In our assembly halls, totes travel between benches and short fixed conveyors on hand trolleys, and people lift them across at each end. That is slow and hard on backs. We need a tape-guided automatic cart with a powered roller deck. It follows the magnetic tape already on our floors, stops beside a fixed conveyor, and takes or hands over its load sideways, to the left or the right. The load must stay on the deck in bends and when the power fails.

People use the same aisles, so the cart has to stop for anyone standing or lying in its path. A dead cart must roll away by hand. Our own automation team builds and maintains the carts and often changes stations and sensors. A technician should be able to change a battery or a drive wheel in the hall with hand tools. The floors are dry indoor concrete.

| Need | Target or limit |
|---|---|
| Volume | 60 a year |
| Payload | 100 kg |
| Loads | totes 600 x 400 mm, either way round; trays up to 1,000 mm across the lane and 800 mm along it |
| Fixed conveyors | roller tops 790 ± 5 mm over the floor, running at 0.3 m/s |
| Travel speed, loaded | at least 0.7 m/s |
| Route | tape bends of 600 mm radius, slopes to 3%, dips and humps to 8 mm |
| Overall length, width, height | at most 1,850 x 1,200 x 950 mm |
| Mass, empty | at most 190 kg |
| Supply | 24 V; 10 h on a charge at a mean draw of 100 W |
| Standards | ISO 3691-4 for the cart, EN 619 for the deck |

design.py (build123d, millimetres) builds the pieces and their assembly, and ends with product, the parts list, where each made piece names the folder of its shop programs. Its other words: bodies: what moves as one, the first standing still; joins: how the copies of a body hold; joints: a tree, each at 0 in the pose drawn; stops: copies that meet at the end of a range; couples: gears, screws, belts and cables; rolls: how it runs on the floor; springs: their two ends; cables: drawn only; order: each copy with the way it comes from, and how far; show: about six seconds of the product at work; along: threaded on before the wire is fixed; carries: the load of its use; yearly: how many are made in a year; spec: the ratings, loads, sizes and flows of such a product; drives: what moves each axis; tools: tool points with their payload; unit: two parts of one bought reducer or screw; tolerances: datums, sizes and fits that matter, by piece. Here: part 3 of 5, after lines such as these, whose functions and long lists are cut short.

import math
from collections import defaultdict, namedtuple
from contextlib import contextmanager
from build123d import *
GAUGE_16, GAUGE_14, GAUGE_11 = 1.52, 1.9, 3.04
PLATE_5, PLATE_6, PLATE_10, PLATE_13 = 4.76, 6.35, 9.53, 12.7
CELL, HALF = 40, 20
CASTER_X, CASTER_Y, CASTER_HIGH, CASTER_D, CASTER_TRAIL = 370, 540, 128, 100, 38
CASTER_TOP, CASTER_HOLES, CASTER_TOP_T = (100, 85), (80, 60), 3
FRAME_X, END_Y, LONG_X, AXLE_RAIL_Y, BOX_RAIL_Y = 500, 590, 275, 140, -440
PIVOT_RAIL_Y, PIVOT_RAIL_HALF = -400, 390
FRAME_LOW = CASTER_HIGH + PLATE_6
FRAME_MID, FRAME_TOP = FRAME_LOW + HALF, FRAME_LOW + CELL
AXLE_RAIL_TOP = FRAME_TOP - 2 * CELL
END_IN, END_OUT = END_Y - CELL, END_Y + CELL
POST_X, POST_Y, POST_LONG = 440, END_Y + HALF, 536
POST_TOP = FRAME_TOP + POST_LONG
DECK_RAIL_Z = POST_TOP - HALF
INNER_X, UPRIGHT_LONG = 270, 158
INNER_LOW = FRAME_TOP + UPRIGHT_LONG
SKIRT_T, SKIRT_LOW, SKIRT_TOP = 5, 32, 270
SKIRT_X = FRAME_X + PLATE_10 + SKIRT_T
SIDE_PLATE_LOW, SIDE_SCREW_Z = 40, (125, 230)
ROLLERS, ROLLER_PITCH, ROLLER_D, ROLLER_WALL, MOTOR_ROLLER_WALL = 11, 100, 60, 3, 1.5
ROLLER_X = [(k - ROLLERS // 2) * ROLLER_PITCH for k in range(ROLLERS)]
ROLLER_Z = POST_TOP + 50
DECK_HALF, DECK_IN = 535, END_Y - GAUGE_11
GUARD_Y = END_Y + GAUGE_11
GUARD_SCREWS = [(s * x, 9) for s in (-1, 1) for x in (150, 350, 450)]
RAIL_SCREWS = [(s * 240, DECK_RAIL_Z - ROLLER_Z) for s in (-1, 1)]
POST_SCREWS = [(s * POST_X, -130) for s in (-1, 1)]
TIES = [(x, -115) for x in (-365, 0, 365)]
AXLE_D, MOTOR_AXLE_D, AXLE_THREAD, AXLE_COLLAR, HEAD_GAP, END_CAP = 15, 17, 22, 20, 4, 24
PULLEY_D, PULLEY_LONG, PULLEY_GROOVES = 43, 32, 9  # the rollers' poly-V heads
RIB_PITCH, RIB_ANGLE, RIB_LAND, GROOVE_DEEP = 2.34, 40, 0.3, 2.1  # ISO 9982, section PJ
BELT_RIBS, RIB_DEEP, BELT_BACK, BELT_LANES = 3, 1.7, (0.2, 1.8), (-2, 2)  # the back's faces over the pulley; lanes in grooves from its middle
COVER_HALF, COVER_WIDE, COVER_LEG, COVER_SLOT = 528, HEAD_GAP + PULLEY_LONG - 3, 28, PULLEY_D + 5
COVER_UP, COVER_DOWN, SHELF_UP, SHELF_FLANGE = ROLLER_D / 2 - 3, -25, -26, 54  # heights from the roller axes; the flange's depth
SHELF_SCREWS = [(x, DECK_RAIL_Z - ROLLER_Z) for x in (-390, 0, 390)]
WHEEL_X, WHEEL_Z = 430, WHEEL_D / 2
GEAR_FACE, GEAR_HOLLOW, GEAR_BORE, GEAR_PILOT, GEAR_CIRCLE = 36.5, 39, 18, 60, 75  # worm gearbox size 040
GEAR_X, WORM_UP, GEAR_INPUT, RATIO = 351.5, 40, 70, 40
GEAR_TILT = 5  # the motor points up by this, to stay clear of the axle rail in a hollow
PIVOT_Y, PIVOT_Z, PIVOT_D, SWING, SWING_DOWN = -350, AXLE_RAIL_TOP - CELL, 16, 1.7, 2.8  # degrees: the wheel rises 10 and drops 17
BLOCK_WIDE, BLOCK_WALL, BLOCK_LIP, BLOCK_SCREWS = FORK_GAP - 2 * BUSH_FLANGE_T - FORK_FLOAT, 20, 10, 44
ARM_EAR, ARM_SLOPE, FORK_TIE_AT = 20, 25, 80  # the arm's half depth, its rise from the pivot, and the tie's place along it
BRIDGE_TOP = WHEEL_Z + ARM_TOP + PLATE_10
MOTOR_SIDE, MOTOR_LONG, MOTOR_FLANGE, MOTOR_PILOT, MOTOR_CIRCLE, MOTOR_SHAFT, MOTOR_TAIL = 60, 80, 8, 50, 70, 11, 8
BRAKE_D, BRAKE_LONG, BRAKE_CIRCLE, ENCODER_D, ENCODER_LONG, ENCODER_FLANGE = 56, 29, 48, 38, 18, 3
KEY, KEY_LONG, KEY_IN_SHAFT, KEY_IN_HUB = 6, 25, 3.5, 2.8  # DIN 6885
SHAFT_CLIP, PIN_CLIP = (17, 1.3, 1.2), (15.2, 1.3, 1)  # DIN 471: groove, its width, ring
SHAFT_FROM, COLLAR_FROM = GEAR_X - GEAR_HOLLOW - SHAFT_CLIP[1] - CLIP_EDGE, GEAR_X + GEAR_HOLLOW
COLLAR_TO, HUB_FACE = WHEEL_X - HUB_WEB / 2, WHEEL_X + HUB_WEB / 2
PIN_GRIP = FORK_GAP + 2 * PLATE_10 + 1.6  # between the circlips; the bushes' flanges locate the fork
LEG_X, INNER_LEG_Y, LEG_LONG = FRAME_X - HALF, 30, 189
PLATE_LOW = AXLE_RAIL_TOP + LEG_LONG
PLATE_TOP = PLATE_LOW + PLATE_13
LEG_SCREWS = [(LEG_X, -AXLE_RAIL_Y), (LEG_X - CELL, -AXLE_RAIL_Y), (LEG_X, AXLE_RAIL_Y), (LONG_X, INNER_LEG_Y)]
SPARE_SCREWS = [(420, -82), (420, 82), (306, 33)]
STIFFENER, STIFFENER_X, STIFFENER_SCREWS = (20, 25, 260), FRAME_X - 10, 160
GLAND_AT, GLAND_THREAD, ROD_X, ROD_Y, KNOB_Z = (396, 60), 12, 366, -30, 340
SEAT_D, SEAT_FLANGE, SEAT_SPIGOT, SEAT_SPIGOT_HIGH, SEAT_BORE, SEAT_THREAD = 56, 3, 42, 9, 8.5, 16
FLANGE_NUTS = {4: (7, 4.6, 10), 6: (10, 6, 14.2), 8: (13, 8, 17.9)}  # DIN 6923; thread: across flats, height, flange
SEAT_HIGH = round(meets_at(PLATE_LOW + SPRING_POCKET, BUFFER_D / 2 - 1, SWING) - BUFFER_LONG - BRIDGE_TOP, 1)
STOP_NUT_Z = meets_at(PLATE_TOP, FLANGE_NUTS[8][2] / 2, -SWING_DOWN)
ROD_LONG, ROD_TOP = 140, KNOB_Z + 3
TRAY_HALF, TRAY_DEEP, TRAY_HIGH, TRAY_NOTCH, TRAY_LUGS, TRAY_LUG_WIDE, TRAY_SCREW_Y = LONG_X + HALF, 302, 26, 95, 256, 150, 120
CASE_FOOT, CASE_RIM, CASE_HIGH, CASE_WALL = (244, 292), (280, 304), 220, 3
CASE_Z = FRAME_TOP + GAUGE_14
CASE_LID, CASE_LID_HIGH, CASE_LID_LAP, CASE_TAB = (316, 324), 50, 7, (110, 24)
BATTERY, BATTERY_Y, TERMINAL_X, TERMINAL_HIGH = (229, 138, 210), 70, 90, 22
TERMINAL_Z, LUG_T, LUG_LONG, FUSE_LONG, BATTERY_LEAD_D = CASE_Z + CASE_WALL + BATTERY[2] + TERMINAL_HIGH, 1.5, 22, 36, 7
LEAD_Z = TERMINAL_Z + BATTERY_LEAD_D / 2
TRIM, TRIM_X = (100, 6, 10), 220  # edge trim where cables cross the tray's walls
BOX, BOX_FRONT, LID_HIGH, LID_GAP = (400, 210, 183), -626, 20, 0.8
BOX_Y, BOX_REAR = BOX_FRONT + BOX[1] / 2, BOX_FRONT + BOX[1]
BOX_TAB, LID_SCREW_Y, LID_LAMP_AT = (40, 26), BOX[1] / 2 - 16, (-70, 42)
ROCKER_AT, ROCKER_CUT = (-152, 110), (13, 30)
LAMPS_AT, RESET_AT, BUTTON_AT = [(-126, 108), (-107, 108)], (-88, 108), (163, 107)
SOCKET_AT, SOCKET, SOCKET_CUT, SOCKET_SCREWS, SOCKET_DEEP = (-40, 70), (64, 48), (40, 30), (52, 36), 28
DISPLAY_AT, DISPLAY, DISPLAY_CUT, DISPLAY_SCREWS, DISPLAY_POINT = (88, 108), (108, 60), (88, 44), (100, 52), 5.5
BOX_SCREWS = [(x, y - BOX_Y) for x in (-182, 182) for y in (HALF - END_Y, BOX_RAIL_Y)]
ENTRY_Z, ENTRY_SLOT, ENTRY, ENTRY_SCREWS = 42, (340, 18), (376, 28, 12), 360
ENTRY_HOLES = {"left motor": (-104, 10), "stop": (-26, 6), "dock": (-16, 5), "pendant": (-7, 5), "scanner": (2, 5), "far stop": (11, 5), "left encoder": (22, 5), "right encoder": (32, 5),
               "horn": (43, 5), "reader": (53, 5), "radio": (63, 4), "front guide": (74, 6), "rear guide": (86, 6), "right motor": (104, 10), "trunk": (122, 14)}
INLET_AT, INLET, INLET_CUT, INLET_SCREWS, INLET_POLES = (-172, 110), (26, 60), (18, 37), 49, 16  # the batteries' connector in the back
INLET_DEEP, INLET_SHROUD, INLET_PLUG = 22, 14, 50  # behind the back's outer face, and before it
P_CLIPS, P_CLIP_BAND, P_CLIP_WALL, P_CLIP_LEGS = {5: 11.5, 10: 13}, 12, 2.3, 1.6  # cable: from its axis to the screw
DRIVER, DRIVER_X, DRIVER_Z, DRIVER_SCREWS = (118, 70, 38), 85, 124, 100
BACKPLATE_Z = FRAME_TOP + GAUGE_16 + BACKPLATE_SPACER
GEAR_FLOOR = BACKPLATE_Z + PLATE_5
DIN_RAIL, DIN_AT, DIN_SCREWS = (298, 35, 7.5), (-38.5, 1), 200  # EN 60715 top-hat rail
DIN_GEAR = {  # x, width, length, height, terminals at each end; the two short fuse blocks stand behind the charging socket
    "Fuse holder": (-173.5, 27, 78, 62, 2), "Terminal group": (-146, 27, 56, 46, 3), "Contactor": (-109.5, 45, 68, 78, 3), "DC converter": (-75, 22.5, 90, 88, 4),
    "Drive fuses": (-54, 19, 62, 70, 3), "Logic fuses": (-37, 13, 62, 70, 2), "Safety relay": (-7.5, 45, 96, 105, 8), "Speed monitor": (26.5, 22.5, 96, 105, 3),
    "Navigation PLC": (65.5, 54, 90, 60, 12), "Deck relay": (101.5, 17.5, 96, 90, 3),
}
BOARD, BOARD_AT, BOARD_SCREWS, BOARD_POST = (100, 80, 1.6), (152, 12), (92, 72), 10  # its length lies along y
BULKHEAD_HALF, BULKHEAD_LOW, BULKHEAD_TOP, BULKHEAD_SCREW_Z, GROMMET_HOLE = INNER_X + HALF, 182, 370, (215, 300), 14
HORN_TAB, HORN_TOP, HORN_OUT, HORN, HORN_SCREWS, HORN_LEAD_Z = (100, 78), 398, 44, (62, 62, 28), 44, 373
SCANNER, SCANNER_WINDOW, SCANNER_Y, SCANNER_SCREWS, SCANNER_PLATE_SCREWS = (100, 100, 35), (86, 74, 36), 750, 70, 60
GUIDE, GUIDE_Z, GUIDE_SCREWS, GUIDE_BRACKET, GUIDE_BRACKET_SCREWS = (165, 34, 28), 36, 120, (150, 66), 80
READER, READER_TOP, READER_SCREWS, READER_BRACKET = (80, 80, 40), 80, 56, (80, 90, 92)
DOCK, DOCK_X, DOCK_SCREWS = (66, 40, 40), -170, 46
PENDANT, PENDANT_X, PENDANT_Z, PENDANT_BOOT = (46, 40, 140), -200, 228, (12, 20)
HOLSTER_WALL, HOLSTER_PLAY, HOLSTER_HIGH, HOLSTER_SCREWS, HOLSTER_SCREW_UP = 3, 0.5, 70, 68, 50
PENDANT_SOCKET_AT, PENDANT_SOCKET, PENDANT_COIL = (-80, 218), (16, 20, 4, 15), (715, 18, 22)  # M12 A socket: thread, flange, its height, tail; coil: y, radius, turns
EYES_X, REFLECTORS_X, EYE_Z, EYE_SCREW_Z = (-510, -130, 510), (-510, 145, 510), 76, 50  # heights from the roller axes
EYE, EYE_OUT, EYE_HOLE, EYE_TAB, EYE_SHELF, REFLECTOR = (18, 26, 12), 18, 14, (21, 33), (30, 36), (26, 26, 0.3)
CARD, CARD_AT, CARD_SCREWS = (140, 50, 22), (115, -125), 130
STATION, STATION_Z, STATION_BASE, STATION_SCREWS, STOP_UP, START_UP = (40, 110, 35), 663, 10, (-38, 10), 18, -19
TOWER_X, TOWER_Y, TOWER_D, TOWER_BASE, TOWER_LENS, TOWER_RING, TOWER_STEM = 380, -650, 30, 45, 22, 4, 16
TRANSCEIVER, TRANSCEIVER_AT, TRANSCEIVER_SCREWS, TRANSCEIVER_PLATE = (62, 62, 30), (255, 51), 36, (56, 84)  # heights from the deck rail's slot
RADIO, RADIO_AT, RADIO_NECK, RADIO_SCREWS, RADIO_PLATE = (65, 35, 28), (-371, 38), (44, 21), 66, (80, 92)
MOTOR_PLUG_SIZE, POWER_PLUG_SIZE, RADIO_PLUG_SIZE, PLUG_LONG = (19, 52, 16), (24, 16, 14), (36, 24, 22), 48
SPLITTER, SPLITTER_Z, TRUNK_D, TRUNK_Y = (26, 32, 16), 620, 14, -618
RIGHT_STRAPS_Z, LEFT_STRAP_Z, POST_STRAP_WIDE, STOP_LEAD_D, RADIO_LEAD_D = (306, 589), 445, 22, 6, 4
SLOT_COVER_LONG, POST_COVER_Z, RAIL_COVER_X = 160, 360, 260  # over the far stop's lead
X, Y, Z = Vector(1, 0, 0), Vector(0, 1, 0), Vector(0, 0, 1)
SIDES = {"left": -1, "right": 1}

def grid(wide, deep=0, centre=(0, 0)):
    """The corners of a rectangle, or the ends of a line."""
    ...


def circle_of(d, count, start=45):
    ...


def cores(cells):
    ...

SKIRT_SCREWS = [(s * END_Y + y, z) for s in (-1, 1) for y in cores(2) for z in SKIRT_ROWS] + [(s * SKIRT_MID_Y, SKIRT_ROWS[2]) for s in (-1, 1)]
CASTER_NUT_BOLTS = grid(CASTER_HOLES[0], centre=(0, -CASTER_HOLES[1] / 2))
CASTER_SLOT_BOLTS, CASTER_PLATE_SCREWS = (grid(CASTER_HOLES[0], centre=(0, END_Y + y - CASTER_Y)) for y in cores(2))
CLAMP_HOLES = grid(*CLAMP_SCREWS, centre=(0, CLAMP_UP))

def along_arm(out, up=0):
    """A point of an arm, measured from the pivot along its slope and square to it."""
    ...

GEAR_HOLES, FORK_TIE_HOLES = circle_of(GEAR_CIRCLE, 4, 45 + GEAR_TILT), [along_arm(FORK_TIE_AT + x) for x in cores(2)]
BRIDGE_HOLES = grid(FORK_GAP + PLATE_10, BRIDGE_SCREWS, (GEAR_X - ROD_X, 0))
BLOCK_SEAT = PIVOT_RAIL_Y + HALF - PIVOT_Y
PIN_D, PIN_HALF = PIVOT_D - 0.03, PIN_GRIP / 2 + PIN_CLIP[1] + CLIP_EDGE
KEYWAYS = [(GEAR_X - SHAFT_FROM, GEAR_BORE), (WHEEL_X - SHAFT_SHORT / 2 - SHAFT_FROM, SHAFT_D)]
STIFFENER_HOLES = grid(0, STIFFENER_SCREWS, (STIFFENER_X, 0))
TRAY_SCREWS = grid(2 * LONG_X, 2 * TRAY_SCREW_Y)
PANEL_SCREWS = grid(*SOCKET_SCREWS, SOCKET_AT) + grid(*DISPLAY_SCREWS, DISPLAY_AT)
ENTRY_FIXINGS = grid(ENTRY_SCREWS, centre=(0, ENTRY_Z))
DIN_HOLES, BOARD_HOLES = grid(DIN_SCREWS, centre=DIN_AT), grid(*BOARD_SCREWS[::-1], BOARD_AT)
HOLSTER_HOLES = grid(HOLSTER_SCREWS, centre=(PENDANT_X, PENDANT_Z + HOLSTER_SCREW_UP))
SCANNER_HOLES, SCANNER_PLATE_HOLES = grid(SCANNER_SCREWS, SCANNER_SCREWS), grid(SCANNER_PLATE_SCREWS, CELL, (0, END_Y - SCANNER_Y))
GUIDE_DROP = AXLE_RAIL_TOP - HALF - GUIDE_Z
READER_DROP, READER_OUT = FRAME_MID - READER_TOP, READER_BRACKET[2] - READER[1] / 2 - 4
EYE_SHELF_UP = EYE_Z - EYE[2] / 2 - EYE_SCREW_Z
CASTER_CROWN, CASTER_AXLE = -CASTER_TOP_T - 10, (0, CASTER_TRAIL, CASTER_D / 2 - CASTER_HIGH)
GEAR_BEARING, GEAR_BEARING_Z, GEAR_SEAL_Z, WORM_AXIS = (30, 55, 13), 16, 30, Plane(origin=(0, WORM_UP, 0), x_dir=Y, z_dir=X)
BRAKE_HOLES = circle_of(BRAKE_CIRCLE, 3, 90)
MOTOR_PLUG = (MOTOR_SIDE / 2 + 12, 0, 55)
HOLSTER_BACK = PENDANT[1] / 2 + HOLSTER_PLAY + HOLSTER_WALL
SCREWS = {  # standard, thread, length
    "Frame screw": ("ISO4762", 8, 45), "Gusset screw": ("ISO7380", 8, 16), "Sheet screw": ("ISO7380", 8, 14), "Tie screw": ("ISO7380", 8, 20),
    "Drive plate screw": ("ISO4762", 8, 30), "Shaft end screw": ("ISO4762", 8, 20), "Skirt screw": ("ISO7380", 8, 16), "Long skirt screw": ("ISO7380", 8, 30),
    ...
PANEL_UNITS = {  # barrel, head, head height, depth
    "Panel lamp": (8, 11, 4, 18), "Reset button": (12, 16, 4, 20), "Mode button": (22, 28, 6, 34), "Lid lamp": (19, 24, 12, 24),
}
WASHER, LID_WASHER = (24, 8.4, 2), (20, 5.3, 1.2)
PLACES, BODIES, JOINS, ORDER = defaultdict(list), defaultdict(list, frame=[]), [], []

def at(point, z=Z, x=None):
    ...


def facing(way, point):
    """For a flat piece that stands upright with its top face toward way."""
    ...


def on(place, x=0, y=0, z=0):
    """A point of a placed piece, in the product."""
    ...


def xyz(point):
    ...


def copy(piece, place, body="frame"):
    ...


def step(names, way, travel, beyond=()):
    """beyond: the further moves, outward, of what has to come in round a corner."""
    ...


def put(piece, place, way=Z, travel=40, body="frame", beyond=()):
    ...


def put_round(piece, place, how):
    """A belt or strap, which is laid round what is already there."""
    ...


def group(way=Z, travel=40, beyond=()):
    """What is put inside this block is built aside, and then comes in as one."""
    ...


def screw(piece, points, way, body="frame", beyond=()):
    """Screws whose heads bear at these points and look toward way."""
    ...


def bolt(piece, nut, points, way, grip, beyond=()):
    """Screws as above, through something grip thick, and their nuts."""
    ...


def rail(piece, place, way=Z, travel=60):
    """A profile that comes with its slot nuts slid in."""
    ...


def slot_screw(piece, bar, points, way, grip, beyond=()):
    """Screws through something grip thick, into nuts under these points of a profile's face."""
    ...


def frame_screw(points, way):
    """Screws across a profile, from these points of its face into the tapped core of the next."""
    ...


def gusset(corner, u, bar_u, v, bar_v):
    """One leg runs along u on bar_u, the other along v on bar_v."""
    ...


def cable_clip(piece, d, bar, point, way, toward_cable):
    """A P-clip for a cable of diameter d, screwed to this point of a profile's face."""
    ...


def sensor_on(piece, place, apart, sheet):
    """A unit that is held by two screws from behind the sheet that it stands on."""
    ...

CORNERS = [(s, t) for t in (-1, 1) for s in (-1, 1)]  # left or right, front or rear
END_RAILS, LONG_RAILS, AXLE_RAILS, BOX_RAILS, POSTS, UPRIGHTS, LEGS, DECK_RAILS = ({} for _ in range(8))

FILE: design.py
def build_base():
    for t in (-1, 1):
        AXLE_RAILS[t] = rail("Front axle rail" if t < 0 else "Rear axle rail", at((-FRAME_X, t * AXLE_RAIL_Y, AXLE_RAIL_TOP - HALF), X, Y))
    pivot_rail = rail("Pivot rail", at((-PIVOT_RAIL_HALF, PIVOT_RAIL_Y, AXLE_RAIL_TOP - HALF), X, -Z))
    for s in (-1, 1):
        LONG_RAILS[s] = rail("Long rail", at((s * LONG_X, -END_IN, FRAME_TOP - CELL), Y, Z))
        for t in (-1, 1):
            gusset((s * (LONG_X - HALF), t * AXLE_RAIL_Y, AXLE_RAIL_TOP), -s * X, AXLE_RAILS[t], Z, LONG_RAILS[s])
        gusset((s * (LONG_X - HALF), PIVOT_RAIL_Y, AXLE_RAIL_TOP), -s * X, pivot_rail, Z, LONG_RAILS[s])
        gusset((s * LONG_X, PIVOT_RAIL_Y + HALF, AXLE_RAIL_TOP), Y, LONG_RAILS[s], -Z, pivot_rail)
    for t in (-1, 1):
        END_RAILS[t] = rail("End rail", at((t * FRAME_X, t * END_Y, FRAME_MID), -t * X, -t * Y), t * Y)
        for s, side in CORNERS:
            gusset((s * LONG_X + side * HALF, t * END_IN, FRAME_MID), side * X, END_RAILS[t], -t * Y, LONG_RAILS[s])
    BOX_RAILS[0] = rail("Box rail", at((HALF - LONG_X, BOX_RAIL_Y, FRAME_MID), X, Y))
    for s in (-1, 1):
        gusset((s * (LONG_X - HALF), BOX_RAIL_Y + HALF, FRAME_MID), -s * X, BOX_RAILS[0], Y, LONG_RAILS[s])
    for s, t in CORNERS:
        POSTS[s, t] = rail("Post", at((s * POST_X, t * POST_Y, FRAME_TOP), Z, s * Y))
        frame_screw([(s * POST_X, t * POST_Y, FRAME_LOW)], -Z)
        gusset((s * (POST_X - HALF), t * POST_Y, FRAME_TOP), -s * X, END_RAILS[t], Z, POSTS[s, t])
        gusset((s * POST_X, t * END_Y, FRAME_TOP), -t * Y, END_RAILS[t], Z, POSTS[s, t])
        UPRIGHTS[s, t] = (rail if t > 0 else put)("Upright", at((s * INNER_X, t * END_Y, FRAME_TOP), Z, Y))
        frame_screw([(s * INNER_X, t * END_Y + y, FRAME_LOW) for y in cores(2)], -Z)


CASTERS = {f"{end} {side} caster": Vector(s * CASTER_X, t * CASTER_Y, CASTER_HIGH) for end, t in (("front", -1), ("rear", 1)) for side, s in SIDES.items()}


def build_casters():
    for name, top in CASTERS.items():
        t = 1 if top.Y > 0 else -1
        plate = at(top, Z, t * X)
        put("Caster plate", plate, -Z)
        slot_screw("Gusset screw", END_RAILS[t], [on(plate, x, y, PLATE_6) for x, y in CASTER_PLATE_SCREWS], -Z, PLATE_6)
        step([copy("Caster top", at(top)), copy("Caster fork", at(top), name), copy("Caster wheel", at(top + CASTER_AXLE, X), name + " wheel")], -Z, 40)
        slot_screw("Caster bolt", END_RAILS[t], [on(plate, x, y, PLATE_6) for x, y in CASTER_SLOT_BOLTS], -Z, PLATE_6 + CASTER_TOP_T)
        bolt("Caster bolt", "Caster nut", [on(plate, x, y, -CASTER_TOP_T) for x, y in CASTER_NUT_BOLTS], -Z, PLATE_6 + CASTER_TOP_T)


WORM_WAY, WORM_SIDE = Y.rotate(Axis.X, GEAR_TILT), Z.rotate(Axis.X, GEAR_TILT)


def on_worm(s, out):
    """On the axis of worm, motor, brake and encoder, so far out from the wheel's axis; x points up."""
    return at(Vector(s * GEAR_X, 0, WHEEL_Z) + WORM_SIDE * WORM_UP + WORM_WAY * out, WORM_WAY, WORM_SIDE)


def build_drive(side):
    """Gearmotor, wheel and fork: built aside and hooked on the pivot rail. The arms' screws are tightened once the pin is through both bushes."""
    s, out = SIDES[side], SIDES[side] * X
    fork, wheel, rotor = f"{side} fork", f"{side} wheel", f"{side} rotor"
    middle, block = at((s * GEAR_X, 0, WHEEL_Z), X, Y), at((s * GEAR_X, PIVOT_Y, PIVOT_Z))
    bridge = at((s * ROD_X, ROD_Y, BRIDGE_TOP - PLATE_10), Z, out)

    def on_axle(x):
        return at((s * x, 0, WHEEL_Z), out, Z)

    with group(Y, BLOCK_LIP + 2, [Z * 240]):
        step([copy("Gearbox housing", middle * Rot(0, 0, GEAR_TILT), fork), copy("Worm wheel", middle, wheel), copy("Worm", on_worm(s, 0), rotor)]
             + [copy(piece, at((s * GEAR_X + k * z, 0, WHEEL_Z), k * X), fork) for piece, z in (("Gearbox bearing", GEAR_BEARING_Z), ("Gearbox seal", GEAR_SEAL_Z)) for k in (-1, 1)], Z, 40)
        for k in (-1, 1):
            with group(k * X, 20):
                arm = put("Swing arm", middle * Pos(0, 0, k * (GEAR_FACE + PLATE_10 / 2) - PLATE_10 / 2), body=fork)
                JOINS.append([put("Pivot bush", at(on(block, k * GEAR_FACE), -k * X), -k * X, 15, fork), arm, "press"])
            screw("Arm screw", [on(middle, x, y, k * (GEAR_FACE + PLATE_10)) for x, y in GEAR_HOLES], k * X, fork)
        put("Fork tie", middle * Pos(*along_arm(FORK_TIE_AT), -GEAR_FACE) * Rot(0, 0, ARM_SLOPE), Z, 80, fork)
        for k in (-1, 1):
            screw("Fork screw", [on(middle, x, y, k * (GEAR_FACE + PLATE_10)) for x, y in FORK_TIE_HOLES], k * X, fork)
        put("Fork bridge", bridge, Z, 20, fork)
        screw("Bridge screw", [on(bridge, x, y, PLATE_10) for x, y in BRIDGE_HOLES], Z, fork)
        with group(out, 100):
            shaft = put("Wheel shaft", on_axle(SHAFT_FROM), body=wheel)
            step([copy("Parallel key", at((s * (SHAFT_FROM + z), 0, WHEEL_Z + d / 2 - KEY_IN_SHAFT)), wheel) for z, d in KEYWAYS], Z, 10)
        JOINS.append([put("Shaft circlip", on_axle(COLLAR_FROM - 2 * GEAR_HOLLOW - SHAFT_CLIP[2]), -out, 15, wheel), shaft, "snap"])
        with group(out, 50):
            hub = put("Wheel hub", on_axle(WHEEL_X), body=wheel)
            JOINS.append([put("Drive tyre", on_axle(WHEEL_X), out, 60, wheel), hub, "press"])
        put("Shaft washer", on_axle(HUB_FACE), out, 15, wheel)
        screw("Shaft end screw", [on(on_axle(HUB_FACE + PLATE_5))], out, wheel)
        put("Pivot block", block, -Y, 50)
        pin = put("Pivot pin", at(on(block), out), out, 105)
        for k in (-1, 1):
            JOINS.append([put("Pin circlip", at(on(block, k * PIN_GRIP / 2), k * X), k * X, 8), pin, "snap"])
        screw("Pin set screw", [on(block, z=-PIN_D / 2 - SCREWS["Pin set screw"][2])], -Z)
        motor, brake, encoder = (on_worm(s, GEAR_INPUT + y) for y in (0, MOTOR_LONG, MOTOR_LONG + BRAKE_LONG))
        step([copy("Motor stator", motor, fork), copy("Motor rotor", motor, rotor)], WORM_WAY, 40)
        screw("Motor screw", [on(motor, x, y, MOTOR_FLANGE) for x, y in circle_of(MOTOR_CIRCLE, 4)], WORM_WAY, fork)
        step([copy("Brake body", brake, fork), copy("Brake disc", brake, rotor)], WORM_WAY, 50)
        step([copy("Encoder body", encoder, fork), copy("Encoder disc", encoder, rotor)], WORM_WAY, 20)
        screw("Brake screw", [on(encoder, x, y, ENCODER_FLANGE) for x, y in BRAKE_HOLES], WORM_WAY, fork)
        put("Spring rod", at((s * ROD_X, ROD_Y, ROD_TOP)), Z, 20, fork)
        seat = put("Spring seat", at(on(bridge, z=PLATE_10)), Z, ROD_LONG, fork)
        JOINS.append([put("Buffer", at(on(bridge, z=PLATE_10 + SEAT_HIGH)), Z, ROD_LONG, fork), seat, "rests"])
    frame_screw([on(block, x, BLOCK_SEAT - CELL, HALF) for x, _ in grid(BLOCK_SCREWS)], -Y)


CLIP_FACE, MOTOR_LEAD_Z, HORN_RUN_Z, HORN_CLIP_Y = LONG_X - HALF, 240, 210, 400
MOTOR_LEAD_D, SIGNAL_LEAD_D = ENTRY_HOLES["left motor"][1], ENTRY_HOLES["scanner"][1]
ENTRY_X = {name: x for name, (x, _) in ENTRY_HOLES.items()}
LOW_LEADS = {name: 24 * k - 60 for k, name in enumerate(("dock", "pendant", "scanner", "far stop", "reader"))}  # x: they lie side by side on the axle rails, under the battery tray

def build_suspension(side):
    """Screwed down on to the drive plate, the stop nut lifts the wheel, so that the cart can be pushed by hand."""
    s, fork = SIDES[side], f"{side} fork"
    for t, piece, x in ((-1, "Front drive leg", LEG_X - HALF), (1, "Rear drive leg", LEG_X)):
        LEGS[s, t] = rail(piece, at((s * x, t * AXLE_RAIL_Y, AXLE_RAIL_TOP)), Z, 120)
    frame_screw([(s * x, y, AXLE_RAIL_TOP - CELL) for x, y in LEG_SCREWS[:3]], -Z)
    inner = rail("Inner drive leg", at((s * LONG_X, INNER_LEG_Y, FRAME_TOP)))
    gusset((s * LONG_X, INNER_LEG_Y + HALF, FRAME_TOP), Y, LONG_RAILS[s], Z, inner)
    cable_clip("Motor lead clip", MOTOR_LEAD_D, inner, (s * CLIP_FACE, INNER_LEG_Y, MOTOR_LEAD_Z + P_CLIPS[MOTOR_LEAD_D]), -s * X, -Z)
    if side == "left":
        cable_clip("Signal lead clip", SIGNAL_LEAD_D, inner, (-CLIP_FACE, INNER_LEG_Y, HORN_RUN_Z - P_CLIPS[SIGNAL_LEAD_D]), X, Z)
        cable_clip("Signal lead clip", SIGNAL_LEAD_D, LONG_RAILS[s], (-LONG_X, HORN_CLIP_Y, FRAME_TOP), Z, X)
    put("Suspension spring", at((s * ROD_X, ROD_Y, BRIDGE_TOP + SEAT_FLANGE)), Z, ROD_LONG)
    with group(Z, 70):
        put(f"{side.title()} drive plate", at((0, 0, PLATE_LOW)))
        put("Plate stiffener", at((s * STIFFENER_X, 0, PLATE_TOP)))
        screw("Stiffener screw", [(s * x, y, PLATE_LOW) for x, y in STIFFENER_HOLES], -Z)
        screw("Spare screw", [(s * x, y, PLATE_TOP) for x, y in SPARE_SCREWS], Z)
        put("Cable gland", at((s * GLAND_AT[0], GLAND_AT[1], PLATE_TOP)), Z, 12)
    screw("Drive plate screw", [(s * x, y, PLATE_TOP) for x, y in LEG_SCREWS], Z)
    for piece, z in (("Stop nut", STOP_NUT_Z), ("Lock nut", STOP_NUT_Z + FLANGE_NUTS[8][1]), ("Ball knob", KNOB_Z - 10)):
        put(piece, at((s * ROD_X, ROD_Y, z)), Z, 40, fork)


def build_floor_sensors():
    for piece, apart, middle, t in (("Guide sensor", GUIDE_SCREWS, 0, -1), ("Guide sensor", GUIDE_SCREWS, 0, 1), ("Dock sensor", DOCK_SCREWS, DOCK_X, 1)):
        bracket = facing(t * Y, (middle, t * (AXLE_RAIL_Y + HALF), AXLE_RAIL_TOP - HALF))
        with group(t * Y):
            put("Guide bracket", bracket)
            sensor_on(piece, bracket * Pos(0, -GUIDE_DROP, GAUGE_11), apart, GAUGE_11)
        slot_screw("Bracket screw", AXLE_RAILS[t], [on(bracket, x, y) for x, y in grid(GUIDE_BRACKET_SCREWS)], t * Y, GAUGE_11)
    for t in (-1, 1):
        for x in LOW_LEADS.values():
            cable_clip("Signal lead clip", SIGNAL_LEAD_D, AXLE_RAILS[t], (x - P_CLIPS[SIGNAL_LEAD_D], t * AXLE_RAIL_Y, AXLE_RAIL_TOP), Z, X)
    bracket = at((0, END_IN, FRAME_MID), -Y, -X)
    with group(-Y):
        put("Reader bracket", bracket)
        sensor_on("RFID reader", at(on(bracket, 0, READER_DROP, READER_OUT), -Z), READER_SCREWS, GAUGE_11)
    slot_screw("Bracket screw", END_RAILS[1], [on(bracket, x, y) for x, y in grid(READER_SCREWS)], -Y, GAUGE_11)


def build_battery():
    """Lid and batteries pass between the inner rails and the deck, so they are changed with the deck in place, once their plug is pulled."""
    tray = put("Battery tray", at((0, 0, FRAME_TOP)), Z, 160)
    for s in (-1, 1):
        slot_screw("Tray screw", LONG_RAILS[s], [(x, y, FRAME_TOP) for x, y in TRAY_SCREWS if x * s > 0], Z, GAUGE_14)
    for x, y in grid(2 * TRIM_X, TRAY_DEEP - GAUGE_14):
        JOINS.append([put("Edge trim", at((x, y, FRAME_TOP + TRAY_HIGH)), Z, 12), tray, "clamp"])
    case = put("Battery case", at((0, 0, CASE_Z)))
    for t in (-1, 1):
        way_out = [t * Y * CASE_RIM[1], -Z * HALF, X * 2 * FRAME_X]
        JOINS.append([put("Battery", at((0, t * BATTERY_Y, CASE_Z + CASE_WALL)), Z, CASE_HIGH, beyond=way_out), case, "rests"])
    for piece, s, t, toward in (("Battery fuse", -1, 1, -X), ("Battery lug", -1, -1, -X), ("Battery lug", 1, -1, Y), ("Battery lug", 1, 1, -Y)):
        post = at((s * TERMINAL_X, t * BATTERY_Y, TERMINAL_Z), Z, toward)
        put(piece, post, Z, 15)
        screw("Terminal screw", [on(post, z=LUG_T)], Z)
    lid = put("Case lid", at((0, 0, CASE_Z + CASE_HIGH)), Z, CASE_LID_HIGH, beyond=[X * 2 * FRAME_X])
    strap = put_round("Battery strap", at((0, 0, FRAME_TOP)), "tied")
    JOINS.extend([[strap, tray, "tie"], [strap, lid, "tie"], [case, tray, "rests"]])


def panel_unit(piece, point, out):
    barrel, _, _, deep = PANEL_UNITS[piece]
    put(piece, at(point, out), out, deep + 8)
    put(piece + " nut", at(Vector(point) - out * GAUGE_16, -out), -out, deep + 5)


BOX_PANEL, BOX_BACK = facing(-Y, (0, BOX_FRONT, FRAME_TOP)), facing(Y, (0, BOX_REAR, FRAME_TOP))
INLET_FACE = facing(Y, (INLET_AT[0], BOX_REAR, FRAME_TOP + INLET_AT[1]))
BOX_TOP, DIN_TOP, BOARD_Z = FRAME_TOP + BOX[2], GEAR_FLOOR + DIN_RAIL[2], GEAR_FLOOR + BOARD_POST


def build_control_box():
    with group():
        box = put("Control box", at((0, BOX_Y, FRAME_TOP)))
        JOINS.append([put("Clinch nut", at((0, BOX_Y - LID_SCREW_Y, BOX_TOP - GAUGE_16), -Z), -Z, 10, beyond=[Y * BOX[1]]), box, "press"])
        with group(Y):
            back = put("Box back", facing(-Y, (0, BOX_REAR, FRAME_TOP)))
            JOINS.append([put("Clinch nut", at((0, BOX_Y + LID_SCREW_Y, BOX_TOP - GAUGE_16), -Z), -Z, 10), back, "press"])
        JOINS.append([back, box, "weld"])
    step([copy("Backplate spacer", at((x, BOX_Y + y, FRAME_TOP + GAUGE_16))) for x, y in BOX_SCREWS], Z, BOX[2])
    with group(Z, BOX[2]):
        put("Backplate", at((0, BOX_Y, BACKPLATE_Z)))
        din = put("DIN rail", at((DIN_AT[0], BOX_Y + DIN_AT[1], GEAR_FLOOR)))
        screw("Short plate screw", [(x, BOX_Y + y, GEAR_FLOOR + 1) for x, y in DIN_HOLES], Z)
        step([copy("Board standoff", at((x, BOX_Y + y, GEAR_FLOOR))) for x, y in BOARD_HOLES], Z, 10)
        put("Deck IO board", at((BOARD_AT[0], BOX_Y + BOARD_AT[1], BOARD_Z), Z, Y))
        screw("Board screw", [(x, BOX_Y + y, BOARD_Z + BOARD[2]) for x, y in BOARD_HOLES], Z)
        for piece, (x, *_) in DIN_GEAR.items():
            JOINS.append([put(piece, at((x, BOX_Y + DIN_AT[1], DIN_TOP)), Z, 20), din, "snap"])
    for bar, y in ((END_RAILS[-1], HALF - END_Y), (BOX_RAILS[0], BOX_RAIL_Y)):
        slot_screw("Box screw", bar, [(x, y, FRAME_TOP) for x in sorted({x for x, _ in BOX_SCREWS})], Z, GEAR_FLOOR - FRAME_TOP)
    for s in (-1, 1):
        driver = facing(-Y, (s * DRIVER_X, BOX_REAR - GAUGE_16, FRAME_TOP + DRIVER_Z))
        put("Motor driver", driver, Z, BOX[2] - DRIVER_Z + DRIVER[1])
        screw("Plate screw", [on(driver, x, y, -GAUGE_16) for x, y in grid(DRIVER_SCREWS)], Y)
    put("Cable entry", BOX_BACK * Pos(0, ENTRY_Z), Y)
    bolt("Panel screw", "Panel lock nut", [on(BOX_BACK, x, z, 4) for x, z in ENTRY_FIXINGS], Y, 4 + GAUGE_16)
    step([copy("Battery inlet", INLET_FACE), copy("Battery plug", INLET_FACE)], Y, 40)
    bolt("Panel screw", "Panel lock nut", [on(INLET_FACE, x, z, 4) for x, z in grid(0, INLET_SCREWS)], Y, 4 + GAUGE_16)
    switch = copy("Main switch", BOX_PANEL * Pos(*ROCKER_AT))
    step([switch, copy("Rocker", BOX_PANEL * Pos(*ROCKER_AT))], -Y, 40)
    JOINS.append([switch, box, "snap"])
    put("Charging socket", BOX_PANEL * Pos(*SOCKET_AT), -Y)
    step([copy("Display bezel", BOX_PANEL * Pos(*DISPLAY_AT)), copy("Display pane", BOX_PANEL * Pos(*DISPLAY_AT, 1))], -Y, 30)
    bolt("Panel screw", "Panel lock nut", [on(BOX_PANEL, x, z, 4) for x, z in PANEL_SCREWS], -Y, 4 + GAUGE_16, [Z * BOX[2]])
    for piece, place in [("Panel lamp", p) for p in LAMPS_AT] + [("Reset button", RESET_AT), ("Mode button", BUTTON_AT)]:
        panel_unit(piece, on(BOX_PANEL, *place), -Y)
    with group():
        put("Box lid", at((0, BOX_Y, BOX_TOP + GAUGE_16), -Z, -X))
        panel_unit("Lid lamp", (LID_LAMP_AT[0], BOX_Y + LID_LAMP_AT[1], BOX_TOP + GAUGE_16), Z)
    fixed_at = [Vector(0, BOX_Y + y, BOX_TOP + GAUGE_16) for _, y in grid(0, 2 * LID_SCREW_Y)]
    step([copy("Lid washer", at(p)) for p in fixed_at], Z, 10)
    screw("Lid screw", [p + Z * LID_WASHER[2] for p in fixed_at], Z)


PENDANT_FOOT = Vector(PENDANT_X, END_OUT + GAUGE_11 + HOLSTER_BACK, PENDANT_Z)
PENDANT_FACE = facing(Y, (PENDANT_SOCKET_AT[0], END_OUT + GAUGE_11, PENDANT_SOCKET_AT[1]))


def build_inner_rails():
    for s in (-1, 1):
        put("Inner rail", at((s * INNER_X, -END_OUT, INNER_LOW + HALF), Y, X))
        frame_screw([(s * INNER_X, t * END_Y + y, INNER_LOW + CELL) for t in (-1, 1) for y in cores(2)], Z)
    with group(Y):
        put("Bulkhead", facing(Y, (0, END_OUT, 0)))
        put("Grommet", facing(Y, (0, END_OUT + GAUGE_11 / 2, HORN_LEAD_Z)), -Y, 15)
        sensor_on("Horn", at((0, END_OUT + HORN_OUT, HORN_TOP - GAUGE_11), -Z), HORN_SCREWS, GAUGE_11)
        holster = put("Pendant holster", at(PENDANT_FOOT), Y, 15)
        bolt("Card screw", "Card nut", [(x, END_OUT + GAUGE_11 + HOLSTER_WALL, z) for x, z in HOLSTER_HOLES], Y, HOLSTER_WALL + GAUGE_11)
        step([copy("Pendant socket", PENDANT_FACE), copy("Pendant plug", PENDANT_FACE * Pos(0, 0, PENDANT_SOCKET[2]))], Y, 20)
        put("Pendant socket nut", at(on(PENDANT_FACE, z=-GAUGE_11), -Y), -Y, 20)
    for s in (-1, 1):
        slot_screw("Sheet screw", UPRIGHTS[s, 1], [(s * INNER_X, END_OUT, z) for z in BULKHEAD_SCREW_Z], Y, GAUGE_11)
    JOINS.append([put("Pendant", at(PENDANT_FOOT), Z, HOLSTER_HIGH + PENDANT_BOOT[1]), holster, "rests"])


def build_scanner():
    plate, scanner = at((0, SCANNER_Y, FRAME_TOP)), at((0, SCANNER_Y, FRAME_TOP), -Z)
    with group(Y, 2 * CELL + 10):
        put("Scanner plate", plate)
        step([copy("Scanner body", scanner), copy("Scanner window", scanner * Pos(0, 0, SCANNER[2]))], -Z, 15)
        screw("Scanner screw", [on(plate, x, y, PLATE_5) for x, y in SCANNER_HOLES], Z)
    slot_screw("Fitting screw", END_RAILS[1], [on(plate, x, y) for x, y in SCANNER_PLATE_HOLES], Z, PLATE_5)


ROLLER_BODIES = [f"roller {k + 1}" if x else "motor roller" for k, x in enumerate(ROLLER_X)]
ROLLER_SHELLS, BELTS = {}, []  # the turning piece of each roller; (belt, driven roller, driving roller)


def drop_roller(k, axle, shell):
    ROLLER_SHELLS[k] = copy(shell, at((ROLLER_X[k], HEAD_GAP - DECK_IN, ROLLER_Z), Y), ROLLER_BODIES[k])
    step([copy(axle, at((ROLLER_X[k], -DECK_IN, ROLLER_Z), Y)), ROLLER_SHELLS[k]], Z, 130)


def build_conveyor():
    middle = ROLLERS // 2
    for t, end in ((-1, "Front"), (1, "Rear")):
        DECK_RAILS[t] = rail("Deck rail", at((HALF - POST_X, t * POST_Y, DECK_RAIL_Z), X, Y))
        for s in (-1, 1):
            frame_screw([(s * (POST_X + HALF), t * POST_Y, DECK_RAIL_Z)], s * X)
        put(f"{end} conveyor frame", facing(t * Y, (0, t * DECK_IN, ROLLER_Z)), -t * Y)
        slot_screw("Sheet screw", DECK_RAILS[t], [(x, t * END_Y, ROLLER_Z + z) for x, z in RAIL_SCREWS], -t * Y, GAUGE_11)
        for s, (x, z) in zip((-1, 1), POST_SCREWS):
            slot_screw("Sheet screw", POSTS[s, t], [(x, t * END_Y, ROLLER_Z + z)], -t * Y, GAUGE_11)
    step([copy("Deck tie", at((x, -DECK_IN, ROLLER_Z + z), Y, X)) for x, z in TIES], Z, 180)
    for t in (-1, 1):
        screw("Tie screw", [(x, t * END_Y, ROLLER_Z + z) for x, z in TIES], t * Y)
    put("Belt shelf", facing(Y, (0, -DECK_IN, ROLLER_Z)), Z, 110)
    slot_screw("Fitting screw", DECK_RAILS[-1], [(x, -END_Y, ROLLER_Z + z) for x, z in SHELF_SCREWS], Y, GAUGE_11 + GAUGE_16, [Y * COVER_WIDE, Z * 130])
    drop_roller(middle, "Motor roller core", "Motor roller shell")
    put("Rear guard", facing(Y, (0, END_Y, ROLLER_Z)), Y, 25)
    bolt("Guard screw", "Guard nut", [(x, GUARD_Y, ROLLER_Z + z) for x, z in GUARD_SCREWS], Y, 2 * GAUGE_11)
    screw("Roller bolt", [(0, GUARD_Y, ROLLER_Z)], Y)
    put("Front guard", facing(-Y, (0, -END_Y, ROLLER_Z)), -Y, 25)  # the motor roller's nut holds it until the rollers are bolted
    clamp = facing(-Y, (0, -GUARD_Y, ROLLER_Z))
    put("Clamp plate", clamp, -Y, 25)
    screw("Plate screw", [on(clamp, x, z, GAUGE_11) for x, z in CLAMP_HOLES], -Y)
    put("Axle nut", clamp * Pos(0, 0, GAUGE_11), -Y, 15)
    for s in (-1, 1):  # outward from the motor roller; neighbouring belts take the two lanes in turn
        for k in range(middle + s, middle + s * (middle + 1), s):
            drop_roller(k, "Roller axle", "Roller tube")
            left = min(k, k - s)
            belt = put_round("Ribbed belt", at((ROLLER_X[left], HEAD_GAP + PULLEY_LONG / 2 + BELT_LANES[left % 2] * RIB_PITCH - DECK_IN, ROLLER_Z), Y), "threaded")
            BELTS.append((belt, k, k - s))
            for t in (-1, 1):
                screw("Roller bolt", [(ROLLER_X[k], t * GUARD_Y, ROLLER_Z)], t * Y)
    with group(Z, 120):
        cover = put("Belt cover", at((0, COVER_WIDE / 2 - DECK_IN, ROLLER_Z + COVER_UP), -Z))
        for x, z in GUARD_SCREWS:
            JOINS.append([put("Cover nut", at((x, GAUGE_16 - DECK_IN, ROLLER_Z + z), Y), Y, 10, beyond=[-Z * 50]), cover, "press"])
    screw("Guard screw", [(x, -GUARD_Y, ROLLER_Z + z) for x, z in GUARD_SCREWS], -Y)


TOWER_Z = POST_TOP + PLATE_6
STATIONS = {t: facing(t * Y, (t * POST_X, t * END_OUT, STATION_Z)) for t in (-1, 1)}  # at opposite corners
CARD_FACE = facing(-Y, (CARD_AT[0], -END_Y, ROLLER_Z + CARD_AT[1]))
RADIO_FACE, TRANSCEIVER_FACE = (facing(-Y, (x, -END_OUT - GAUGE_11, DECK_RAIL_Z + z)) for x, z in (RADIO_AT, TRANSCEIVER_AT))
STOP_PLUGS = {t: on(face, 0, -STATION[1] / 2, STATION_BASE) for t, face in STATIONS.items()}
TRANSCEIVER_PLUG = on(TRANSCEIVER_FACE, 15, -TRANSCEIVER[1] / 2, TRANSCEIVER[2] / 2)
TRUNK_X = POST_X - HALF - TRUNK_D / 2 - 0.5
STOP_LEAD_AT, RADIO_LEAD_AT = (2 - POST_X, -END_OUT - STOP_LEAD_D / 2 - 0.5), (HALF - POST_X + RADIO_LEAD_D / 2 + 0.5, -POST_Y - 8)


def build_deck_fittings():
    for x, far_x in zip(EYES_X, REFLECTORS_X):
        bracket = facing(-Y, (x, -GUARD_Y, ROLLER_Z + EYE_SCREW_Z))
        shelf, reflector = on(bracket, 0, EYE_SHELF_UP, EYE_OUT), Vector(far_x, END_Y, ROLLER_Z + EYE_Z)
        with group(-Y):
            put("Eye bracket", bracket)
            put("Photo eye", at(shelf, Z, (reflector - shelf).cross(Z)))
            screw("Eye screw", [shelf + Z * (EYE[2] - 4)], Z)
            put("Eye nut", at(shelf - Z * GAUGE_11, -Z), -Z, 8)
        screw("Short plate screw", [on(bracket, z=GAUGE_11)], -Y)
        JOINS.append([put("Reflector", facing(-Y, reflector), -Y), "Rear guard-1", "glue"])
    put("Roller card", CARD_FACE, -Y)
    bolt("Card screw", "Card nut", [on(CARD_FACE, x, y, 4) for x, y in grid(CARD_SCREWS)], -Y, 4 + GAUGE_11, [-Z * 80, -Y * 200])
    put("Motor plug", CARD_FACE * Pos(-(CARD[0] + MOTOR_PLUG_SIZE[0]) / 2, 5), -Y)
    put("Power plug", CARD_FACE * Pos((CARD[0] + POWER_PLUG_SIZE[0]) / 2 - 11, 14, 4), -Y)
    with group(-Y):
        put("Transceiver plate", TRANSCEIVER_FACE * Pos(0, -TRANSCEIVER_AT[1], -GAUGE_11))
        step([copy("Transceiver", TRANSCEIVER_FACE), copy("Transceiver window", TRANSCEIVER_FACE * Pos(0, 0, TRANSCEIVER[2]))], -Y, 15)
        screw("Sensor screw", [on(TRANSCEIVER_FACE, x, y, -GAUGE_11) for x, y in grid(TRANSCEIVER_SCREWS)], Y)
    slot_screw("Bracket screw", DECK_RAILS[-1], [(x, -END_OUT, z) for x, z in grid(TRANSCEIVER_SCREWS, centre=(TRANSCEIVER_AT[0], DECK_RAIL_Z))], -Y, GAUGE_11)
    put("Transceiver plug", at(TRANSCEIVER_PLUG, -Z), -Z, 15)
    with group(-Y):
        put("Radio plate", RADIO_FACE * Pos(0, -RADIO_AT[1], -GAUGE_11))
        sensor_on("Radio", RADIO_FACE, TRANSCEIVER_SCREWS, GAUGE_11)
    slot_screw("Bracket screw", DECK_RAILS[-1], [(x, -END_OUT, z) for x, z in grid(RADIO_SCREWS, centre=(RADIO_AT[0], DECK_RAIL_Z))], -Y, GAUGE_11)
    put("Radio plug", RADIO_FACE * Pos(4, -RADIO[1] / 2 - RADIO_NECK[1] - RADIO_PLUG_SIZE[1] / 2, 2), -Z, 15)
    with group(-Y):
        put("Tower foot", at((TOWER_X, TOWER_Y, POST_TOP)))
        tower = [copy("Tower base", at((TOWER_X, TOWER_Y, TOWER_Z)))]
        for k in range(3):
            z = TOWER_Z + TOWER_BASE + k * (TOWER_LENS + TOWER_RING)
            tower += [copy("Tower lens", at((TOWER_X, TOWER_Y, z))), copy("Tower ring", at((TOWER_X, TOWER_Y, z + TOWER_LENS)))]
        step(tower, Z, 40)
        put("Tower nut", at((TOWER_X, TOWER_Y, POST_TOP), -Z), -Z, 35)
    slot_screw("Fitting screw", DECK_RAILS[-1], [(TOWER_X, -POST_Y, POST_TOP)], Z, PLATE_6)
    for t, face in STATIONS.items():
        put("Station base", face, t * Y)
        slot_screw("Fitting screw", POSTS[t, t], [on(face, 0, y) for y in STATION_SCREWS], t * Y, 6)
        step([copy("Station cover", face * Pos(0, 0, STATION_BASE))]
             + [copy(piece, face * Pos(0, up, STATION[2])) for piece, up in (("Stop button", STOP_UP), ("Start button", START_UP), ("Start bezel", START_UP))], t * Y, 30)
        put("Station plug", at(STOP_PLUGS[t], -Z), -Z, 15)
    for bar, place in (("Post-4", at((POST_X, END_OUT, POST_COVER_Z), Y, Z)), ("End rail-2", at((RAIL_COVER_X, END_OUT, FRAME_MID), Y, X))):
        JOINS.append([put("Slot cover", place, Y, 15), bar, "snap"])
    put("Deck splitter", facing(-X, (POST_X - HALF, -POST_Y, SPLITTER_Z)), -X, 15)
    slot_screw("Fitting screw", POSTS[1, -1], [(POST_X - HALF, -POST_Y, SPLITTER_Z)], -X, 6, [-X * SPLITTER[2], -Y * 60])
    for z in RIGHT_STRAPS_Z:
        JOINS.append([put_round("Trunk strap", at((POST_X, -POST_Y, z)), "wound"), "Post-2", "tie"])
    JOINS.append([put_round("Lead strap", at((-POST_X, -POST_Y, LEFT_STRAP_Z)), "wound"), "Post-1", "tie"])


def build_skirt():
    for side, s in SIDES.items():
        put(f"{side.title()} side plate", facing(s * X, (s * FRAME_X, 0, 0)), s * X)
        for t in (-1, 1):
            slot_screw("Side plate screw", LEGS[s, t], [(s * FRAME_X, t * AXLE_RAIL_Y, z) for z in SIDE_SCREW_Z], s * X, PLATE_10)
    for s in (-1, 1):
        put("Side skirt", facing(X, (s * (SKIRT_X - SKIRT_T / 2) - SKIRT_T / 2, 0, 0)), s * X)
        put("Scanner skirt" if s > 0 else "End skirt", at((0, 0, 0), Z, s * X), s * Y, 60)
    for s in (-1, 1):
        for piece, x in (("Skirt sleeve", SKIRT_X - SKIRT_T), ("Wide washer", SKIRT_X)):
            step([copy(piece, at((s * x, y, z), s * X)) for y, z in SKIRT_SCREWS], s * X, 10)
        for piece, into_rail in (("Skirt screw", False), ("Long skirt screw", True)):
            screw(piece, [(s * (SKIRT_X + WASHER[2]), y, z) for y, z in SKIRT_SCREWS if (z == FRAME_MID) == into_rail], s * X)


build_base()
for hand in SIDES:
    build_drive(hand)
    build_suspension(hand)
build_casters()
build_floor_sensors()
build_battery()
build_control_box()
build_inner_rails()
build_scanner()
build_conveyor()
build_deck_fittings()
build_skirt()


# ---- Cables

def lead(d, colour, *corners, bend=None, starts_on="frame", runs_on="frame"):
    """A cable that runs straight between its corners and rounds each of them."""
    points = [Vector(c) for c in corners]
    runs = [b - a for a, b in zip(points, points[1:])]
    shares = [run.length * (1 if k in (0, len(runs) - 1) else 0.5) for k, run in enumerate(runs)]
    stations = [(points[0], runs[0])]
    for k, corner in enumerate(points[1:-1]):
        come, go = runs[k].normalized(), runs[k + 1].normalized()
        reach = min((bend or 8 * d) * math.tan(math.radians(come.get_angle(go)) / 2), shares[k], shares[k + 1])
        stations += [(corner - come * reach, come), (corner + go * reach, go)]
    stations.append((points[-1], runs[-1]))
    kept = [s for s, following in zip(stations, stations[1:]) if (s[0] - following[0]).length > 0.5] + stations[-1:]
    return {"d": d, "finish": f"{colour} rubber",
            "through": [[starts_on if k == 0 else runs_on, xyz(p), xyz(way.normalized())] for k, (p, way) in enumerate(kept)]}


ENTRY_LEVEL, DIN_Y = FRAME_TOP + ENTRY_Z, BOX_Y + DIN_AT[1]
DRIVER_FOOT, DRIVER_Y = FRAME_TOP + DRIVER_Z - DRIVER[1] / 2, BOX_REAR - GAUGE_16 - DRIVER[2] + 8
COIL_AT, COIL_R, FRONT, REAR = (310, -275), 85, -1, 1
TRUNK_END = Vector(ENTRY_X["trunk"], BOX_Y + BOARD_AT[1] + BOARD[0] / 2 - 20, ENTRY_LEVEL)  # over the board's plug


def to_box(name, colour, route, unit=None, **how):
    """A cable along its route, in through its hole of the cable entry and on to its terminals: a DIN unit's, or a motor driver's."""
    x, d = ENTRY_HOLES[name]
    route = [*route, (x, route[-1][1], ENTRY_LEVEL)] if route[-1][0] != x else route
    inside = [(x, DIN_Y + DIN_GEAR[unit][2] / 2, ENTRY_LEVEL)] if unit else [(x, DRIVER_Y, ENTRY_LEVEL), (x, DRIVER_Y, DRIVER_FOOT)]
    return lead(d, colour, *route, *inside, **how)


def coil(low, high, turns):
    """Spare cable, wound clockwise from the coil's inboard side."""
    square = [(-1, 1), (1, 1), (1, -1), (-1, -1)]
    return [(COIL_AT[0] + square[k % 4][0] * COIL_R, COIL_AT[1] + square[k % 4][1] * COIL_R, low + (high - low) * k / (4 * turns - 2)) for k in range(4 * turns - 1)]


def terminal(unit, end, way=0):
    """A top terminal of a DIN unit; end is FRONT or REAR, and the ways count from the left."""
    x, wide, long, high, ways = DIN_GEAR[unit]
    return Vector(x + (way - (ways - 1) / 2) * wide / ways, DIN_Y + end * 0.375 * long, DIN_TOP + 0.7 * high)


def jumper(d, colour, a, b, z, way=Z):
    """A wire in the box that rises from terminal a and comes to b from the side that way points to; z is the height it runs at or, if way is level, how far out from b it turns in."""
    a, b = Vector(a), Vector(b)
    if way == Z:
        return lead(d, colour, a, (a.X, a.Y, z), (b.X, b.Y, z), b)
    return lead(d, colour, a, (a.X, a.Y, b.Z), b + way * z, b)


def behind_panel(place, deep):
    return on(BOX_PANEL, *place, -deep)


def inlet_pole(k, out):
    """On the axis of the battery connector's plus (1) or minus (-1) contact."""
    return on(INLET_FACE, 0, k * INLET_POLES / 2, out)


def power_cables():
    def to_plug(colour, start, x, k):
        end = inlet_pole(k, INLET_PLUG)
        return lead(BATTERY_LEAD_D, colour, start, (x, start[1], LEAD_Z), (x, start[1], end.Z), (x, -200, end.Z), end + Y * 70, end, bend=35)

    return [
        to_plug("red", (-TERMINAL_X - FUSE_LONG, BATTERY_Y, LEAD_Z), -200, 1),
        to_plug("black", (-TERMINAL_X - LUG_LONG, -BATTERY_Y, LEAD_Z), -182, -1),
        lead(BATTERY_LEAD_D, "black", (TERMINAL_X, LUG_LONG - BATTERY_Y, LEAD_Z), (TERMINAL_X, BATTERY_Y - LUG_LONG, LEAD_Z)),
    ]


def drive_cables(side):
    s, fork = SIDES[side], f"{side} fork"
    motor, over_motor = on_worm(s, GEAR_INPUT), MOTOR_PLUG[0] - 3
    plug, encoder, brake = on(motor, *MOTOR_PLUG), on(motor, ENCODER_D / 2, 0, MOTOR_LONG + BRAKE_LONG + 11), MOTOR_LONG + 20
    gland, clip_x = (s * GLAND_AT[0], GLAND_AT[1]), s * (CLIP_FACE - P_CLIP_WALL - MOTOR_LEAD_D / 2)
    motor_x, encoder_x = ENTRY_X[f"{side} motor"], ENTRY_X[f"{side} encoder"]
    return [
        to_box(f"{side} motor", "black", [plug, *[(*p, MOTOR_LEAD_Z) for p in ((plug.X, plug.Y), (clip_x, plug.Y), (clip_x, -130), (motor_x, -290))],
                                          (motor_x, -370, ENTRY_LEVEL)], bend=3 * MOTOR_LEAD_D, starts_on=fork),
        lead(3, "black", on(motor, BRAKE_D / 2, 0, brake), on(motor, over_motor, 0, brake), on(motor, over_motor, 0, MOTOR_PLUG[2] + 10), starts_on=fork, runs_on=fork),
        to_box(f"{side} encoder", "black", [encoder, (encoder.X, encoder.Y, 235), (*gland, 235), (*gland, 340), (s * 312, 130, 335), (s * 312, 130, 258),
                                            (s * 216, 130, 258), (s * 216, -120, 258), (encoder_x, -280, 258), (encoder_x, -360, ENTRY_LEVEL)], "Speed monitor", bend=22, starts_on=fork),
    ]


def pendant_lead():
    """Coiled between the pendant's boot and its plug."""
    y, r, turns = PENDANT_COIL
    boot, plug = PENDANT_FOOT - Z * PENDANT_BOOT[1], on(PENDANT_FACE, z=PENDANT_SOCKET[2] + PLUG_LONG)
    square, count = [(1, -2), (1, 0), (-1, 0), (-1, -2)], 4 * turns + 2
    corners = [(boot.X + (plug.X - boot.X) * k / (count - 1), y + square[k % 4][0] * r, plug.Z + square[k % 4][1] * r) for k in range(count)]
    return lead(SIGNAL_LEAD_D, "black", boot, (boot.X, boot.Y, plug.Z - 2 * r), *corners, plug, bend=r + 1)

def sensor_cables():
    guide_y, guide_end = AXLE_RAIL_Y + HALF + GAUGE_11 + GUIDE[1] / 2, GUIDE[0] / 2
    inboard, front, in_clip = COIL_AT[0] - COIL_R, COIL_AT[1] - COIL_R, P_CLIP_WALL + SIGNAL_LEAD_D / 2
    front_x, rear_x, horn_x = (ENTRY_X[name] for name in ("front guide", "rear guide", "horn"))
    dock = Vector(DOCK_X, AXLE_RAIL_Y + HALF + GAUGE_11 + DOCK[2], GUIDE_Z)
    socket = on(PENDANT_FACE, z=-PENDANT_SOCKET[3])
    reader = Vector(LOW_LEADS["reader"] - 10, END_IN - READER_OUT - READER[1] / 2, READER_TOP - READER[2] / 2)
    scanner = Vector(-30, SCANNER_Y - SCANNER[1] / 2, FRAME_MID)
    horn, stop = Vector(0, END_OUT + HORN_OUT - HORN[1] / 2, HORN_LEAD_Z), STOP_PLUGS[1] - Z * PLUG_LONG
    on_rail = [(P_CLIPS[SIGNAL_LEAD_D] - LONG_X, HORN_CLIP_Y + y, FRAME_TOP + in_clip) for y in (90, -100)]
    past_leg = [(in_clip - CLIP_FACE, y, HORN_RUN_Z) for y in (190, -250)]
    in_slot, before_rail, under_rail = END_OUT - 7, END_OUT + 25, FRAME_LOW - 12

    def low_run(name):
        x, z = LOW_LEADS[name], AXLE_RAIL_TOP + in_clip
        return [(x, 260, z), (x, -190, z), (ENTRY_X[name], -300, z), (ENTRY_X[name], -368, z), (ENTRY_X[name], -368, ENTRY_LEVEL)]

    return [
        to_box("front guide", "yellow", [(guide_end, -guide_y, GUIDE_Z), (140, -guide_y, GUIDE_Z), (140, -guide_y - 14, 182), *coil(182, 208, 3)[1:], (150, front, 208),
                                         (front_x, -330, 200), (front_x, -385, ENTRY_LEVEL)], "Navigation PLC", bend=COIL_R),
        to_box("rear guide", "yellow", [(guide_end, guide_y, GUIDE_Z), (190, guide_y, GUIDE_Z), (190, guide_y + 50, 130), (190, guide_y + 50, 216), (190, -150, 216), (inboard + 30, COIL_AT[1] + COIL_R, 216),
                                        *coil(216, 243, 3)[1:], (150, front, 250), (rear_x, front + 20, 250), (rear_x, -385, ENTRY_LEVEL)], "Navigation PLC", bend=COIL_R),
        to_box("reader", "yellow", [reader, reader - Y * 70, *low_run("reader")], "Navigation PLC", bend=25),
        to_box("scanner", "black", [scanner, (scanner.X, before_rail + 10, scanner.Z), (-70, before_rail, under_rail), (-70, 460, under_rail), *low_run("scanner")], "Safety relay", bend=25),
        to_box("dock", "yellow", [dock, (dock.X, 260, dock.Z), *low_run("dock")], "Safety relay", bend=25),
        to_box("pendant", "black", [socket, (socket.X, 470, socket.Z), *low_run("pendant")], "Safety relay", bend=25),
        pendant_lead(),
        # It lies in the slots of its post and of the end rail, under clip-in covers
        to_box("far stop", "yellow", [stop, stop - Z * 25, (POST_X, in_slot, stop.Z - 80), (POST_X, in_slot, 240), (POST_X, END_OUT + 10, 195), (POST_X, END_OUT + 10, FRAME_MID), (360, in_slot, FRAME_MID),
                                      (160, in_slot, FRAME_MID), (110, before_rail, FRAME_MID), (70, before_rail, under_rail), (70, 460, under_rail), (LOW_LEADS["far stop"], 380, under_rail),
                                      *low_run("far stop")], "Safety relay", bend=25),
        to_box("horn", "black", [horn, (0, END_Y, horn.Z), (0, END_Y, HORN_RUN_Z), *on_rail, *past_leg, (horn_x, -250, 202), (horn_x, -340, ENTRY_LEVEL)], "Navigation PLC"),
    ]
